Subject: Hold-down tray for Group 27 batteries

Hello,

We supply small-boat and trailer builders. They need a hold-down tray that keeps one 12 V Group 27 lead-acid battery in place on a deck. Many batteries are now just wedged in, and they rattle, tip and drip acid on the deck. We expect to sell 60,000 a year.

The case is 306 x 173 mm and 225 mm high over the posts. Its top edges stand 200 to 210 mm above its base, depending on the make. The heaviest weighs 30 kg. It must be held tight, not just kept from falling out. In our restraint test, a 400 N pull for one minute, upward and in each of the four level directions, may move the battery by no more than 25 mm.

At deck level we have 370 x 260 mm. Higher up, anything worked by hand may spread to 300 mm across the battery. The builders fix the tray with their own No. 10 stainless screws and washers. Without the battery and screws it should weigh no more than 0.5 kg.

It lives with salt water, acid, sun and -20 to 60 °C. Drips must stay off the deck, and the battery's gas must get away freely. Nothing we supply may be able to short the posts.

Owners change the battery with bare hands, and some will tighten things as hard as they can. The loose hold-down parts must stay together when lifted off, even under a 20 N tug, because anything dropped ends up in the bilge.

We need it under $4 ex works. Our maker is a plastics moulder. They turn down any part that needs more than two minutes to cool.

Regards,
Purchasing

## Design

**What the battery asks for**

The upward pull of 400 N becomes 200 N on each side if two fixings share it. A hard hand turn is about 1.5 N m. I also want each fixing to survive a short, cold proof load of 600 N. The clamp must adjust by at least 10 mm, since case edges vary from 200 to 210 mm.

**Decisions**

1. **A shallow pan with a bar across the battery, not a box.** Box walls 230 mm high and 2.5 mm thick round this case need about 1,010 x 230 x 2.5 mm = 580 cm³. In polypropylene that is 0.52 kg before floor or lid, so the mass limit rules it out. A box also needs vents. A webbing strap would be light, but it brings a bought buckle and sewing that a moulder doesn't do.

2. **Two long plastic screws pull the bar down.** A latch of fixed height set for a 210 mm case leaves a 200 mm case 10 mm loose. Steel rods would be strong enough, but they conduct near the posts, can rust and add bought hardware to a $4 product. Moulded bolts insulate and need no nuts if they screw straight into the tray.

3. **The pan leaves room to lower the battery, but not to slide far.** Inside it is 320.7 x 184.2 mm at the floor. The case can move about 15 mm lengthwise and 12 mm across before the wall stops its foot. The rim is 32 mm above the deck. Two pads and a cross band carry the battery 5.5 mm above the floor, out of dripped acid. They are hollow underneath, which keeps the walls near 2.5 mm.

4. **Feet and bolt bosses share one strip along each long side.** The bosses need that strip anyway. Feet of the same reach on the ends would make the tray about 368 mm long and use up the 370 mm. Each side has four 5.5 mm holes for No. 10 screws, all outside the pan, so the pan floor stays unbroken. The feet are 5 mm thick. Each boss stands on two splayed legs, with an open arch below for the bolt's tip.

5. **A coarse thread of the product's own size, 15 x 2 mm.** Its lead angle is atan(2 / (π x 13.7)) = 2.7°, far below a friction angle of about 14°, so the load alone doesn't unwind it. The bolt's thread is 0.3 mm under size to run freely. The 12.5 mm shank is smaller than the boss's 12.8 mm minor bore, so it can follow the thread down.

6. **The bolt length sets the range.** From flange to tip it is 208.5 mm. At the lowest setting, 196 mm from pads to bar, the tip is 0.5 mm off the deck and 8 mm of thread engages. At the highest, 215.9 mm, 11.6 mm of the 12 mm boss is filled, tip chamfer included. Between 200 and 210 mm the boss is full.

7. **The bolt is a tube, closed by a separate head.** Moulded solid, it would cool for more than two minutes. Two core pins leave a shank wall of 1.7 to 2.5 mm. The pins need both ends open, so a hollow wing head closes the top and the tip drains. The head is spin-welded round a flange. The flange itself bears on the bar, so the clamp force stays off the weld. Hand torque gives 1,500 N mm / (10.25 mm x 112 mm²) = 1.3 MPa.

8. **The bar presses on the case's edges, close to the bolts.** Its jaws are 175 mm apart, 1 mm clear of the case on each side, and 27.5 mm deep. The bolts stand at 207 mm centres, so the lever from case edge to bolt is 103.5 - 86.5 = 17 mm. The plate there is 36 mm wide and 5 mm thick, with a section modulus of about 145 mm³ after its rounded edges. At 200 N the bar alone would see 200 x 17 / 145 = 23 MPa. The seat tilts under load, so the flange bears on its inner edge and the bolt takes about half the moment, which leaves 12 MPa. Glass-filled polypropylene has about 80 MPa cold and 55 MPa at 60 °C.

9. **Spring fingers keep the bolts in the bar.** Clips or washers would be more pieces to buy and lose. Two fingers under each seat, 12 x 6 x 1 mm, snap over a bead on the bolt. They spread 0.5 mm, a strain of 1.5 x 0.5 x 1 / 12² = 0.5%. The skirt round them stops them after 1 to 1.2 mm. They also hold the bar up under the heads when the tray is empty.

10. **Wings sized for fingers.** They span about 50 mm, so 1.5 N m takes a pair of 30 N pushes. The long wing reaches about 31 mm from the bolt axis, and its underside rises to clear the bar's sloping top.

**Making, at 60,000 sets a year**

All six pieces are injection moulded in black, which protects them from the sun.

- **Tray:** impact polypropylene, for knocks in the cold. Straight pull with two unscrewing cores for the boss threads. This asks for drafted walls and for pads and bosses cored from below.
- **Crossbar:** polypropylene with 30% glass. It is pulled along the bolt axes, so the skirts and the beam's groove open downward. Windows in the seats let the upper mould half form the tops of the fingers' barbs, and the mould needs no slides.
- **Wing bolt, two per set:** the same glass-filled grade. The mould splits along the axis, so thread and bead need no unscrewing. Two slides carry the core pins.
- **Wing head, two per set:** the same grade, so that it welds to the bolt. The mould splits in the plane of the wings, and one slide cores the hub.

There are no bought parts in the set. The builder supplies eight screws and washers.

**Assembly**

1. Spin-weld a head to each bolt.
2. Push and turn each bolt through its seat until the bead snaps past the fingers.
3. Screw the tray to the deck and stand the battery in it.
4. Lower bar and bolts together, start both threads and tighten them by turns until the bar flexes slightly.

**Check against the brief**

- **Case fit:** met for lids that are flat across the middle, missed for lids with a raised cap there. Plan and jaws clear 306 x 173 mm, and the clamp covers 196 to 215.9 mm.
- **30 kg battery:** not shown for lasting load in the warm. 300 N spread over the two pads alone is 0.032 MPa, which bends their 43 mm wide hollow roofs to 0.032 x 43² / 8 / (2.5² / 6) = 7 MPa. With both bolts at 310 N it is 7 x 920 / 300 = 21 MPa, close to the 25 MPa at which the tray's plastic yields at room temperature, and it yields sooner at 60 °C. Ribs under the roofs, not in the model yet, must bring that down and be sized for creep. Weight and clamp force together are to be tested.
- **Deck space, 370 x 260 mm:** met, at 332 x 231 mm.
- **Spread above, 300 mm:** met, at 270 mm with both long wings pointing outward.
- **Mass, 0.5 kg:** met, at an estimated 0.36 kg.
- **400 N pulls, under 25 mm:** to be tested. The level play at the foot is within the limit. In the upward pull at 60 °C the bar alone would see 23 of its 55 MPa, so it needn't count on the bolts sharing the moment. A 3.5 mm plate would, at 48 MPa.
- **Hard tightening:** to be tested. At friction 0.25, 1.5 N m gives about 310 N. The bolt's thinnest shank section then sees 310 / 57 + 310 x 8.5 / 136 = 25 MPa. The crossbar sees 310 x 8.5 / 145 = 18 MPa. At the 600 N proof load it sees 600 x 8.5 / 145 = 35 MPa; a 3.5 mm plate would see 72 MPa, a thin margin to its 80 MPa cold. Feet 3.5 mm thick would reach an estimated 32 MPa beside the inner screws, and impact polypropylene yields at about 25 MPa at room temperature. At 5 mm they reach 32 x (3.5 / 5)² = 16 MPa.
- **Held tight:** met when freshly tightened, by about 2 x 310 N after a hard turn; to be tested over time. Plastic creeps in the warm, so the wings need retightening now and then. How soon, at 60 °C, has to be worked out before release.
- **Parts stay together at 20 N:** to be tested. The fingers should slip at 25 N or more.
- **Bare hands, no shorting, free venting, No. 10 screws:** met. Pushes of 30 N turn the wings, every piece is plastic, only the bar crosses the lid, and the 5.5 mm holes pass 4.8 mm screws. The positive post still needs its own boot.
- **Drips:** met for drips into the pan, which has no holes, but missed at the bolts. A drip that runs down a bolt can still reach the deck through the open boss. Each boss must be closed below by a cup, and the rim beside it notched, because so small a cup soon fills and must spill into the pan. The cup's floor costs some bolt length, and a way to mould it is still to be found.
- **Salt, acid, sun and -20 to 60 °C:** the materials suit them; to be tested.
- **Two minutes to cool:** met. The thickest solid sections, about 7 mm in the wings and beam ends, take roughly 7² / (π² x 0.09) x 1.6 = 88 s.
- **$4:** not costed. Moulded threads, no metal hardware and a crossbar mould without slides serve it.

One danger remains. The bar suits a lid that is flat across the middle. On a raised cap at mid-span it would yield at roughly 200 N a bolt, which the 400 N pull alone can reach, so such lids are ruled out for now. Owners will fit them all the same, so between the sweeps of the two long wings, and a finger's width clear of them, the beam must arch 225 - 200 = 25 mm higher; its section has to be worked out, and it adds mass.

The model below has neither the arched beam, the cups nor the ribs under the pads yet. All three hold up its release: the flat beam could let a battery loose, the open bosses let acid onto the deck, and the pads could sag under lasting load in the warm.

design.py (build123d, millimetres) builds the pieces and their assembly, and ends with product, the parts list, where each made piece names the folder of its shop programs. Its other words: bodies: what moves as one, the first standing still; joins: how the copies of a body hold; joints: a tree, each at 0 in the pose drawn; holds_by: the pair that keeps a setting, or hand, or load; stops: copies that meet at the end of a range; followers: pushed along until they touch; order: each copy with the way it comes from, and how far; show: about six seconds of the product at work; stands: false if it is held, hung or bolted down; mounted: what a wall, door or bench holds; comes_out: pulls right out; pushed: stays until it is moved on; limbs: a latch, tab or flap that bends as part of its piece; carries: the load of its use; yearly: how many are made in a year; spec: the ratings, loads, sizes and flows of such a product; lead: screwed in along its way; tools: tool points with their payload.

FILE: design.py
"""Group 27 battery hold-down tray: a pan, a crossbar and two bolts with wing heads, all injection moulded."""
from math import cos, radians, tan

from build123d import *


DRAFT = 1
REACH = 400  # length of a cut that goes through all

# Pan: takes a BCI Group 27 case, 306 x 173
PAN_W, PAN_L, PAN_H, PAN_R = 184.2, 320.7, 32, 10.5
WALL, PAN_DRAFT, FLOOR_R, HEEL_R = 2.5, 2, 2.5, 5
RIM, LIP_OUT, LIP_H = 1.5, 3, 6
PAD_TOP = 8
PAD_W, PAD_L, PAD_Y, PAD_R, PAD_DRAFT, PAD_EDGE_R, PAD_ROOT_R = 121, 50, 80.5, 11, 10, 4, 1
BAND_W, BAND_DRAFT, BAND_R = 44, 20, 3
RIB, END_RIB_X, CORNER_RIB_TIP = 2.1, 25, (62, 113)
MARK_D, FOOT_MARK_D, MARK_DEPTH = 15, 8, 0.2  # ejector marks
MARK_X, MARK_YS, MIDDLE_MARKS, FOOT_MARK_X = 81.5, (50, 100), ((0, 42), (49, 38)), 108.5
SEAM_Y, SEAM_W, SEAM_H = 110, 0.6, 0.2  # fine seams across the floor
SPRUE_D = 5  # its stub props the band

# Feet and bosses
FOOT_X, FOOT_Y, GUSSET_SPLAY, SHUT_DRAFT = 115.5, 73, 32, 3
FOOT_T = 5
FIX_D, FIX_X, FIX_YS = 5.5, 106.5, (38.5, 64)  # clearance holes for No. 10 pan-head screws
BOSS_W, BOSS_H, LEG_TOP, LEG_Y, LEG_R = 24.5, 12, 22, 25, 1.5
ARCH_W, ARCH_TOP_W = 47.5, 21.5
MOUTH_D = 15.5  # countersink that leads the bolt in
CORE_D, CORE_GRID = 3, (13.5, 18)  # cores each boss's corners from below
BOLT_X = 103.5

# Crossbar: its jaws take the 173 width of a BCI Group 27 case
BAR_Z = 208.5
PLATE, LEDGE_X, BLEND_R, EDGE_R = 5, 76, 3, 0.8
JAW_W, JAW_H, JAW_T, JAW_TIP = 36, 27.5, 3, 1.5
JAW_X = 87.5
BEAM_H, BEAM_FLAT, BEAM_END = 12.5, 126, 90.5
BEAM_W = 11
DIMPLE_D, DIMPLE_Z = 3, 7  # tool mark on the beam's front
SEAT_R, SKIRT_STEP, SKIRT_H = 12.8, 0.3, 9
GROOVE_W, GROOVE_ROOF = 2.5, 4  # cores the beam from below
FINGER_L, FINGER_W, FINGER_T = 10, 6, 1  # two flat spring fingers under each seat snap over the bolt's bead
FINGER_ROOT = 2  # they start this far up in the plate, to bend over a greater length
FINGER_GAP = 1  # behind each finger: the skirt stops it before a tilted bolt overbends it
BARB, LAND, CATCH_ANGLE, LEAD_ANGLE = 0.5, 0.4, 60, 30  # barbs and bead slope both ways, so that a firm pull frees them
FINGER_BEND = 5.5  # degrees that a finger gives until it meets the skirt

# Wing bolt
SHANK_D, TIP_CHAMFER = 12.5, 1.5
BOLT_L = 208.5
THREAD_D, THREAD_L = 15, 27.5
PITCH = 2  # metric form: the shank slides on through the boss's 12.8 minor bore
PLAY = 0.3  # running allowance, taken off the bolt's thread, neck and bead
NECK_L = PLATE  # centres the bolt in its seat
FLANGE_D, FLANGE_T = 20.5, 4  # bears on the seat, so that no weld carries the pull
BORE_D, BORE_DRAFT = 7.5, 0.5  # too thick to mould solid, the bolt is cored from both ends and closed by its head

# Wing head
HUB_D, HUB_TOP_D, HUB_H, HUB_R, HUB_GAP = 25, 18, 18.5, 1.2, 0.5
WELD_FIT, WELD_L = 0.3, 2  # shear joint: the hub's bore is this much under the flange, and melts over this length
WING_T, WING_R, WING_EDGE_R, WING_RAKE = 6, 2, 1, 3
LONG_WING, SHORT_WING = (31.5, 7.5), (19, 4)  # reach and height of the lower corner
WING_TURN, WING_SKEW = 19, 5

# Travel
INSIDE_H = 215.9
DECK_GAP = 0.5  # under the bolt's tip at the lowest setting

FLARE, FALL = tan(radians(PAN_DRAFT)), tan(radians(DRAFT))
RIM_X = PAN_W / 2 + (PAN_H - WALL) * FLARE + RIM
TOE_X = FOOT_X - FOOT_T * tan(radians(SHUT_DRAFT))
LIP_Z = PAN_H - LIP_H
JAW_BACK = JAW_X + JAW_T
HEAD_Z = BAR_Z + PLATE
CREST_R = (THREAD_D - PLAY) / 2
CATCH, LEAD, LEAN = (tan(radians(angle)) for angle in (CATCH_ANGLE, LEAD_ANGLE, DRAFT / 2))
BARB_Z = BARB / CATCH - FINGER_L
POCKET_R = SEAT_R - SKIRT_STEP - WALL
FINGER_Y, FINGER_ROOM = POCKET_R - FINGER_GAP - FINGER_T / 2, POCKET_R - FINGER_GAP / 2
SKIRT_SLOPE = (JAW_H - JAW_TIP - SKIRT_H) / (BOLT_X + SEAT_R - JAW_BACK)
RAISE = PAD_TOP + INSIDE_H - BAR_Z
RELEASE = PAN_H - HEAD_Z + BOLT_L  # the bolt leaves the boss
LOWER = HEAD_Z - BOLT_L - DECK_GAP
BAR_DROP = BAR_Z - SKIRT_H - (BOLT_X + SEAT_R - RIM_X + RIM) * SKIRT_SLOPE - PAN_H  # the skirts land on the rim

BOSS_THREADS = [{"male": False, "d": THREAD_D, "pitch": PITCH, "from": [x, 0, PAN_H], "to": [x, 0, PAN_H - BOSS_H]}
                for x in (-BOLT_X, BOLT_X)]
BOLT_THREADS = [{"male": True, "d": THREAD_D, "pitch": PITCH, "from": [0, 0, -BOLT_L], "to": [0, 0, THREAD_L - BOLT_L]}]


def pan_outline(half_width, z):
    """The pan's plan at height z, grown evenly to that half width."""
    grow = half_width - PAN_W / 2
    with BuildSketch(Plane.XY.offset(z)) as plan:
        RectangleRounded(PAN_W + 2 * grow, PAN_L + 2 * grow, PAN_R + grow)
    return plan.sketch


def pan_body():
    """The pan as a solid, without its lip."""
    with BuildPart() as body:
        extrude(pan_outline(PAN_W / 2 + WALL, 0), LIP_Z, taper=-PAN_DRAFT)
        fillet(body.edges().group_by(Axis.Z)[0], HEEL_R)
    return body.part


def pan_room():
    """The room inside the pan, over the band and the pads."""
    rise = PAD_TOP - WALL
    with BuildPart() as room:
        extrude(pan_outline(PAN_W / 2, WALL), PAN_H, taper=-PAN_DRAFT)
        with BuildSketch(Plane.YZ), Locations((0, WALL + rise / 2)):
            Trapezoid(BAND_W, rise, 90 - BAND_DRAFT)
        extrude(amount=REACH, both=True, mode=Mode.SUBTRACT)
        fillet(room.edges().filter_by(Axis.X).filter_by_position(Axis.Y, -BAND_W, BAND_W), BAND_R)
        walls = room.faces().filter_by_position(Axis.Z, PAD_TOP + WALL, PAN_H)
        fillet(walls.edges().filter_by_position(Axis.Z, 0, PAD_TOP + WALL), FLOOR_R)
        with BuildSketch(Plane.XY.offset(WALL)), Locations((0, PAD_Y), (0, -PAD_Y)):
            RectangleRounded(PAD_W, PAD_L, PAD_R)
        extrude(amount=rise, taper=PAD_DRAFT, mode=Mode.SUBTRACT)
        roots, *_, tops = room.edges(Select.LAST).group_by(Axis.Z)
        fillet(tops, PAD_EDGE_R)
        fillet(roots, PAD_ROOT_R)
    return room.part


def hollows():
    # the arches under the bosses; and the coring of band, pads and bosses
    depth = PAD_TOP - WALL
    with BuildPart() as cores:
        with BuildSketch(Plane.YZ):
            Polygon((-ARCH_W / 2, 0), (ARCH_W / 2, 0), (ARCH_TOP_W / 2, PAN_H - BOSS_H), (-ARCH_TOP_W / 2, PAN_H - BOSS_H), align=None)
        extrude(amount=FOOT_X, both=True)
        add(pan_body(), mode=Mode.SUBTRACT)
        with BuildSketch(Plane.YZ) as channel:
            Trapezoid(BAND_W - 1.5 * WALL, depth, 90 - BAND_DRAFT, align=(Align.CENTER, Align.MIN))
            fillet(channel.vertices().group_by(Axis.Y)[-1], WALL / 2)
        extrude(amount=FOOT_X, both=True)
        with BuildSketch(), Locations((0, PAD_Y), (0, -PAD_Y)):
            RectangleRounded(PAD_W - 2 * WALL, PAD_L - 2 * WALL, PAD_R - WALL)
        extrude(amount=depth, taper=PAD_DRAFT)
        fillet(cores.edges(Select.LAST).group_by(Axis.Z)[-1], WALL / 2)
        with BuildSketch(Plane.XY.offset(PAN_H - BOSS_H)), PolarLocations(BOLT_X, 2), GridLocations(*CORE_GRID, 2, 2):
            Circle(CORE_D / 2)
        extrude(amount=BOSS_H - WALL, taper=DRAFT)
    return cores.part


def foot_limit():
    """The drafted width over feet, legs and bosses."""
    with BuildPart() as limit:
        with BuildSketch(Plane.XZ):
            Trapezoid(2 * FOOT_X, 2 * PAN_H, 90 - SHUT_DRAFT, align=(Align.CENTER, Align.MIN))
        extrude(amount=REACH, both=True)
    return limit.part


def foot_bays(x, inset, z):
    """On each side, the space between the splayed gussets, from x outward and z upward."""
    splay = radians(GUSSET_SPLAY)
    half = [(u, FOOT_Y - inset / cos(splay) + (FOOT_X - u) * tan(splay)) for u in (FOOT_X + WALL, x)]
    with BuildPart() as bays:
        with BuildSketch(Plane.XY.offset(z)):
            Polygon(*half, *[(u, -v) for u, v in reversed(half)], align=None)
        extrude(amount=PAN_H + WALL)
        draft(bays.faces().filter_by(Axis.Z, reverse=True), Plane.XY.offset(z), -DRAFT)
        mirror(about=Plane.YZ)
    return bays.part


def gusset_outline():
    """Feet and gussets, seen along the pan."""
    with BuildSketch(Plane.XZ) as outline:
        Polygon((0, 0), (FOOT_X, 0), (TOE_X, FOOT_T), (RIM_X, PAN_H), (0, PAN_H), align=None)
        mirror(about=Plane.YZ)
    return outline.sketch


def make_tray():
    with BuildPart() as tray:
        # feet, gussets, pan and lip
        extrude(gusset_outline(), REACH, both=True)
        add(foot_bays(PAN_W / 2 - HEEL_R, 0, 0), mode=Mode.INTERSECT)
        add(pan_body())
        loft([pan_outline(RIM_X + LIP_OUT, LIP_Z), pan_outline(RIM_X, PAN_H)], ruled=True)
        add(foot_bays(RIM_X + (PAN_H - FOOT_T) * FALL, WALL, FOOT_T), mode=Mode.SUBTRACT)
        # bosses on splayed legs
        with BuildSketch(Plane.YZ):
            knee = BOSS_W / 2 + (PAN_H - LEG_TOP) * FALL
            Polygon((0, FOOT_T), (LEG_Y, FOOT_T), (knee, LEG_TOP), (BOSS_W / 2, PAN_H), (0, PAN_H), align=None)
            mirror(about=Plane.YZ)
        extrude(amount=FOOT_X, both=True)
        roots = tray.edges().filter_by(lambda e: RIM_X < abs(e.center().X) < RIM_X + 1 and abs(e.center().Y) < LEG_Y)
        fillet(roots, LEG_R)
        add(foot_limit(), mode=Mode.INTERSECT)
        add([pan_room(), hollows()], mode=Mode.SUBTRACT)
        # ribs from the pads to the walls, and in from the corners
        rib_x, rib_y = PAN_W / 2 + WALL / 5, PAN_L / 2 + WALL / 5
        corner = PAN_R * (1 - cos(radians(45)))
        with BuildSketch(Plane.XY.offset(WALL)):
            for line in (((PAD_W / 2 - 2 * WALL, PAD_Y), (rib_x, PAD_Y)),
                         ((END_RIB_X, PAD_Y + PAD_L / 2 - 2 * WALL), (END_RIB_X, rib_y)),
                         (CORNER_RIB_TIP, (rib_x - corner, rib_y - corner))):
                trace(Edge.make_line(*line), RIB)
            mirror(about=Plane.YZ)
            mirror(about=Plane.XZ)
        ribs = extrude(amount=PAD_TOP - WALL, taper=DRAFT, mode=Mode.PRIVATE)
        add(ribs - hollows())
        # sprue stub, seams and ejector marks
        with BuildSketch(Plane.XY.offset(PAD_TOP - WALL)):
            Circle(SPRUE_D / 2)
        extrude(amount=WALL - PAD_TOP, taper=DRAFT)
        with BuildSketch(Plane.XY.offset(WALL)), Locations((0, SEAM_Y), (0, -SEAM_Y)):
            Rectangle(PAN_W, SEAM_W)
        extrude(amount=SEAM_H)
        with BuildSketch(Plane.XY.offset(WALL)):
            for y in MARK_YS:
                with GridLocations(2 * MARK_X, 2 * y, 2, 2):
                    Circle(MARK_D / 2)
            with Locations([(s * x, s * y) for x, y in MIDDLE_MARKS for s in (1, -1)]):
                Circle(MARK_D / 2)
        with BuildSketch(Plane.XY.offset(FOOT_T)), GridLocations(2 * FOOT_MARK_X, sum(FIX_YS), 2, 2):
            Circle(FOOT_MARK_D / 2)
        with BuildSketch(Plane.XY.offset(PAD_TOP)), Locations((MARK_X, 0), (-MARK_X, 0)):
            Circle(MARK_D / 2)
        extrude(amount=-MARK_DEPTH, mode=Mode.SUBTRACT)
        # fixing holes and bolt threads
        for y in FIX_YS:
            with GridLocations(2 * FIX_X, 2 * y, 2, 2):
                Hole(FIX_D / 2)
        with Locations((BOLT_X, 0, PAN_H), (-BOLT_X, 0, PAN_H)):
            CounterSinkHole(THREAD_D / 2, MOUTH_D / 2, counter_sink_angle=90)
    return tray.part


def end_outline(inner_x, radius):
    """The plan of one end of the crossbar: the jaw's width from inner_x, blended into the round seat."""
    with BuildSketch() as plan:
        with Locations((inner_x, 0)):
            Rectangle(JAW_BACK - inner_x, JAW_W, align=(Align.MIN, Align.CENTER))
        with Locations((BOLT_X, 0)):
            Rectangle(BOLT_X - JAW_BACK, 2 * radius, align=(Align.MAX, Align.CENTER))
            Circle(radius)
        fillet(plan.vertices().sort_by_distance((JAW_BACK, 0, 0))[:2], BLEND_R)
        corners = plan.vertices().group_by(Axis.Y)
        fillet(corners[0] + corners[-1], JAW_T / 3)
    return plan.sketch


def bar_outline():
    """The crossbar's plan at the level of its ledges."""
    with BuildSketch() as plan:
        add(end_outline(LEDGE_X, SEAT_R))
        mirror(about=Plane.YZ)
        Rectangle(2 * LEDGE_X, BEAM_W)
        fillet(plan.vertices().sort_by_distance((0, 0, 0))[:4], BLEND_R)
    return plan.sketch


def make_crossbar():
    with BuildPart() as beam:
        with BuildSketch(Plane.XZ):
            Polygon((0, 0), (BEAM_END, 0), (BEAM_END, PLATE), (BEAM_FLAT / 2, BEAM_H), (0, BEAM_H), align=None)
            mirror(about=Plane.YZ)
        extrude(amount=BEAM_W / 2, both=True)
        draft(beam.faces().filter_by(Axis.Y), Plane.XY, DRAFT)
        fillet(beam.edges().filter_by(Axis.Y, reverse=True).filter_by_position(Axis.Z, PLATE, REACH), EDGE_R)
        with BuildSketch(Plane.XZ.offset(BEAM_W / 2)), Locations((0, DIMPLE_Z)):
            Circle(DIMPLE_D / 2)
        extrude(amount=-MARK_DEPTH - DIMPLE_Z * FALL, mode=Mode.SUBTRACT)
    with BuildPart() as groove:
        with BuildSketch(Plane.XZ):
            roof, end = BEAM_H - GROOVE_ROOF, JAW_X - GROOVE_ROOF
            Polygon((0, -PLATE), (end + EDGE_R, -PLATE), (end, PLATE / 2), (BEAM_FLAT / 2, roof), (0, roof), align=None)
            mirror(about=Plane.YZ)
        extrude(amount=GROOVE_W / 2, both=True)
        draft(groove.faces().filter_by(Axis.Y), Plane.XY, DRAFT)
        fillet(groove.edges().filter_by_position(Axis.Z, 0, REACH), EDGE_R)
    with BuildPart() as plate:
        extrude(bar_outline(), PLATE, taper=DRAFT)
        fillet(plate.edges().group_by(Axis.Z)[-1], EDGE_R)
    with BuildPart() as pocket:
        with BuildSketch() as plan, Locations((BOLT_X, 0)):
            Rectangle(BOLT_X - JAW_BACK, 2 * POCKET_R, align=(Align.MAX, Align.CENTER))
            Circle(POCKET_R)
            fillet(plan.vertices().group_by(Axis.X)[0], WALL / 2)
        extrude(amount=-JAW_H, taper=-DRAFT / 2)
        fillet(pocket.edges().group_by(Axis.Z)[-1], EDGE_R / 2)
        with BuildSketch(Plane.XY.offset(FINGER_ROOT)), Locations((BOLT_X, 0)):
            RectangleRounded(FINGER_W + 2 * FINGER_GAP, 2 * (POCKET_R - FINGER_ROOT * LEAN), FINGER_GAP)
        extrude(amount=-JAW_H, taper=-DRAFT / 2)
    with BuildPart() as fingers:
        face, back, barb = FINGER_Y - FINGER_T / 2, FINGER_Y + FINGER_T / 2, CREST_R - BARB
        ramp = BARB_Z + LAND + (face - barb) / LEAD
        with BuildSketch(Plane.YZ):
            Polygon((face, FINGER_ROOT), (face - (FINGER_ROOT - ramp) * LEAN, ramp), (barb, BARB_Z + LAND), (barb, BARB_Z),
                    (CREST_R, -FINGER_L), (back - (FINGER_ROOT + FINGER_L) * LEAN, -FINGER_L), (back, FINGER_ROOT), align=None)
        extrude(amount=FINGER_W / 2, both=True)
        draft(fingers.faces().filter_by(Axis.X), Plane.XY.offset(FINGER_ROOT), -SHUT_DRAFT)
        mirror(about=Plane.XZ)
    with BuildPart() as bar:
        # skirts, cut off at a slant, under plate and beam
        extrude(end_outline(LEDGE_X + BLEND_R, SEAT_R - SKIRT_STEP), -JAW_H, taper=DRAFT)
        split(bisect_by=Plane((BOLT_X + SEAT_R, 0, -SKIRT_H), z_dir=(-SKIRT_SLOPE, 0, 1)))
        mirror(about=Plane.YZ)
        add([plate.part, beam.part])
        add([groove.part, pocket.part, pocket.part.mirror(Plane.YZ)], mode=Mode.SUBTRACT)
        # the jaws' faces, with their lead-in
        with BuildSketch(Plane.XZ) as gap:
            tip = JAW_X + JAW_H * FALL / 2
            Polygon((0, 0), (0, -JAW_H), (tip + EDGE_R, -JAW_H), (tip, EDGE_R - JAW_H), (JAW_X, 0), align=None)
            fillet(gap.vertices().sort_by_distance((JAW_X, 0))[0], EDGE_R)
            mirror(about=Plane.YZ)
        extrude(amount=JAW_W, both=True, mode=Mode.SUBTRACT)
        # a plain bore in each seat, a window over the barbs, and the fingers
        with Locations((0, 0, PLATE)), PolarLocations(BOLT_X, 2):
            CounterSinkHole(THREAD_D / 2, THREAD_D / 2 + EDGE_R, counter_sink_angle=90)
        with BuildSketch(Plane.XY.offset(FINGER_ROOT)), PolarLocations(BOLT_X, 2):
            RectangleRounded(FINGER_W + 2 * FINGER_GAP, 2 * face, FINGER_GAP)
        extrude(amount=PLATE, taper=-DRAFT, mode=Mode.SUBTRACT)
        with PolarLocations(BOLT_X, 2):
            add(fingers.part)
        roots = bar.edges().filter_by(lambda e: abs(abs(e.center().Y) - back) + abs(e.center().Z - FINGER_ROOT) < PLAY)
        fillet(roots, EDGE_R / 2)
    return bar.part


def bore_pins(beyond=0):
    """The two pins that core the bolt from its ends; they meet and steady each other in the middle."""
    pins = []
    for way in (1, -1):
        with BuildPart() as pin:
            with BuildSketch(Plane.XY.offset((FLANGE_T - BOLT_L) / 2)):
                Circle(BORE_D / 2)
            extrude(amount=way * ((FLANGE_T + BOLT_L) / 2 + beyond), taper=-BORE_DRAFT)
        pins.append(pin.part)
    return pins


def make_wing_bolt():
    shank, runout = SHANK_D / 2, THREAD_L - BOLT_L
    step, bead = CREST_R - shank, -PLATE - FINGER_L - PLAY
    with BuildPart() as bolt:
        # thread, shank, bead, neck and flange
        with BuildSketch(Plane.XZ) as section:
            Polygon((0, -BOLT_L), (CREST_R - TIP_CHAMFER, -BOLT_L), (CREST_R, TIP_CHAMFER - BOLT_L), (CREST_R, runout),
                    (shank, runout + step / CATCH), (shank, bead - LAND - step / LEAD), (CREST_R, bead - LAND),
                    (CREST_R, bead), (shank, bead + step / CATCH), (shank, -NECK_L - step / LEAD), (CREST_R, -NECK_L),
                    (CREST_R, 0), (FLANGE_D / 2, 0), (FLANGE_D / 2, FLANGE_T), (0, FLANGE_T), align=None)
            fillet(section.vertices().filter_by_position(Axis.X, shank - PLAY, shank + PLAY), EDGE_R)
            fillet(section.vertices().sort_by_distance((CREST_R, 0))[0], EDGE_R)
        revolve()
        add(bore_pins(), mode=Mode.SUBTRACT)
    return bolt.part


def hub_room():
    # the hub is a shell; its mouth centres it on the bolt's flange and traps the flash, and a step ends the weld
    step, roof = FLANGE_T - HUB_GAP, HUB_H - WALL
    bore, lead = (FLANGE_D - WELD_FIT) / 2, step - WELD_L
    inside = [((HUB_D - WELD_FIT) / 2 - WALL - z * (HUB_D - HUB_TOP_D) / 2 / HUB_H, z) for z in (step, roof)]
    with BuildPart() as room:
        with BuildSketch(Plane.XZ):
            Polygon((0, 0), (FLANGE_D / 2 + LAND, 0), (bore + WELD_FIT, lead), (bore, lead + WELD_FIT / LEAD),
                    (bore, step), *inside, (0, roof), align=None)
        revolve()
        fillet(room.edges().group_by(Axis.Z)[-1], HUB_R)
    return room.part


def make_wing_head():
    with BuildPart() as head:
        # one long and one short wing; their undersides clear the beam's slope
        for (reach, rise), way in ((LONG_WING, 1), (SHORT_WING, -1)):
            with BuildPart() as wing:
                with BuildSketch(Plane.XZ) as outline:
                    Polygon((0, 0), (way * reach, rise), (way * (reach - WING_RAKE), HUB_H), (0, HUB_H), align=None)
                    fillet(outline.vertices().sort_by(lambda v: abs(v.X))[2:], WING_R)
                extrude(amount=WING_T / 2, both=True)
                fillet(wing.faces().filter_by(Axis.Y).edges().filter_by(lambda e: abs(e.center().X) > WALL), WING_EDGE_R)
        # hub
        with BuildSketch(Plane.XZ) as section:
            Polygon((0, 0), (HUB_D / 2, 0), (HUB_TOP_D / 2, HUB_H), (0, HUB_H), align=None)
            fillet(section.vertices().sort_by(Axis.X)[2:], EDGE_R)
        revolve()
        add(hub_room(), mode=Mode.SUBTRACT)
        # the top falls away from the seam, which runs along the wings
        with BuildSketch(Plane.YZ):
            Polygon((0, HUB_H), (HUB_D, HUB_H - HUB_D * FALL), (HUB_D, 2 * HUB_H), (0, 2 * HUB_H), align=None)
            mirror(about=Plane.YZ)
        extrude(amount=REACH, both=True, mode=Mode.SUBTRACT)
    return head.part


if __name__ == "__main__":
    tray, crossbar, wing_bolt, wing_head = make_tray(), make_crossbar(), make_wing_bolt(), make_wing_head()
    left = Location((-BOLT_X, 0, HEAD_Z), (0, 0, 180 + WING_TURN + WING_SKEW))
    right = Location((BOLT_X, 0, HEAD_Z), (0, 0, WING_TURN - WING_SKEW))
    assembly = Compound(children=[
        Location((0, 0, 0)) * tray,  # Tray-1
        Location((0, 0, BAR_Z)) * crossbar,  # Crossbar-1
        *[place * wing_bolt for place in (left, right)],  # Wing bolt
        *[place * Location((0, 0, HUB_GAP)) * wing_head for place in (left, right)],  # Wing head
    ])

SIDES, ENDS = ((1, "left", -BOLT_X), (2, "right", BOLT_X)), (("front", -1), ("rear", 1))
LOW, TALL, OPEN = (360 * lift / PITCH for lift in (-LOWER, RAISE, RELEASE))
product = {
    "name": "Group 27 battery hold-down tray",
    "yearly": 60000,
    "pieces": {
        "Tray": {"folder": "tray", "material": "PP", "finish": "black plastic", "threads": BOSS_THREADS},  # impact copolymer
        "Crossbar": {"folder": "crossbar", "material": "PP-GF30", "finish": "black plastic"},
        "Wing bolt": {"folder": "wing_bolt", "material": "PP-GF30", "finish": "black plastic", "threads": BOLT_THREADS},
        "Wing head": {"folder": "wing_head", "material": "PP-GF30", "finish": "black plastic"},
    },
    "bodies": {"tray": ["Tray-1"], "crossbar": ["Crossbar-1"],
               **{f"{side} bolt": [f"Wing bolt-{n}", f"Wing head-{n}"] for n, side, x in SIDES}},
    # Each head is spin-welded to the rim of its bolt's flange: a shear joint, drawn home with its interference.
    "joins": [[f"Wing head-{n}", f"Wing bolt-{n}", "weld"] for n, side, x in SIDES],
    "joints": [
        *[{"name": side, "type": "screw", "on": "tray", "moves": f"{side} bolt", "at": [x, 0, PAN_H], "axis": [0, 0, 1],
           "pitch": PITCH, "range": [LOW, OPEN], "comes_out": True} for n, side, x in SIDES],
        # The bar hangs by its fingers on the bolts' beads and travels with them; pushed off the beads, it slides down to the rim.
        {"name": "clamp", "type": "slide", "on": "tray", "moves": "crossbar", "at": [BOLT_X, 0, BAR_Z], "axis": [0, 0, 1],
         "range": [-BAR_DROP, RELEASE], "holds_by": ["Crossbar-1", "Wing bolt-2"]},
    ],
    "limbs": [{"name": f"{side} {end} finger", "of": "Crossbar-1", "at": [x, way * FINGER_Y, BAR_Z + FINGER_ROOT],
               "axis": [way, 0, 0], "range": [0, FINGER_BEND],
               "box": [[x - FINGER_W / 2, min(0, way * FINGER_ROOM), -FINGER_L - PLAY],
                       [x + FINGER_W / 2, max(0, way * FINGER_ROOM), FINGER_ROOT - PLAY]]}
              for n, side, x in SIDES for end, way in ENDS],
    "followers": [{"joint": "clamp", "between": ["Crossbar-1", "Wing bolt-1", "Wing bolt-2"], "pushed": True},
                  *[{"joint": f"{side} {end} finger", "between": [f"{side} {end} finger", f"Wing bolt-{n}"], "toward": -1}
                    for n, side, x in SIDES for end, way in ENDS]],
    "stops": [{"joint": "clamp", "at": -BAR_DROP, "between": ["Crossbar-1", "Tray-1"]}],
    "order": [
        {"put": ["Tray-1"]},
        {"put": ["Crossbar-1"], "from": [0, 0, 1], "travel": JAW_H},
        *[{"group": side, "steps": [{"put": [f"Wing bolt-{n}"]}, {"put": [f"Wing head-{n}"], "from": [0, 0, 1], "travel": HUB_H}]}
          for n, side, x in SIDES],
        # Each bolt goes down through its seat, snaps in under the fingers, and is screwed into its boss.
        *[{"put": [f"@{side}"], "from": [0, 0, 1], "travel": BOLT_L + BEAM_H, "lead": PITCH, "at": [x, 0, PAN_H]} for n, side, x in SIDES],
    ],
    "show": [{"move": {"left": TALL, "right": TALL, "clamp": RAISE}, "seconds": 2.2},
             {"move": {"left": LOW, "right": LOW, "clamp": -LOWER}, "seconds": 3},
             {"move": {"left": 0, "right": 0, "clamp": 0}, "seconds": 0.8}],
    "carries": [{"on": ["Tray-1"], "newtons": 300}, {"on": ["Crossbar-1"], "newtons": 400, "way": [0, 0, 1]}],
    "stands": False,
    "mounted": ["Tray-1"],  # by eight screws and washers that the installer supplies
    "spec": {"use": "boat, vehicle, outdoor, wet", "celsius": [-20, 60], "volts": 12,  # the battery's; the tray carries no current
             "mates": [["Tray-1", "BCI Group 27 case"], ["Crossbar-1", "BCI Group 27 case"], ["Tray-1", "No. 10 deck screws"]],
             "swap": {"pull": [0, 0, 1], "grip": "Crossbar-1", "release": ["left", "right"], "live": False, "tools": False},
             "loads": [{"on": "Crossbar-1", "newtons": 400, "way": [0, 0, 1]},
                       {"on": "Wing bolt-2", "newtons": 600, "way": [0, 0, 1], "at": [BOLT_X, 0, HEAD_Z]},
                       {"on": "Tray-1", "newtons": 400, "way": [0, 1, 0]},
                       {"on": "Tray-1", "newtons": 400, "way": [1, 0, 0]},
                       {"joint": "right", "newton_metres": 1.5}]},
}
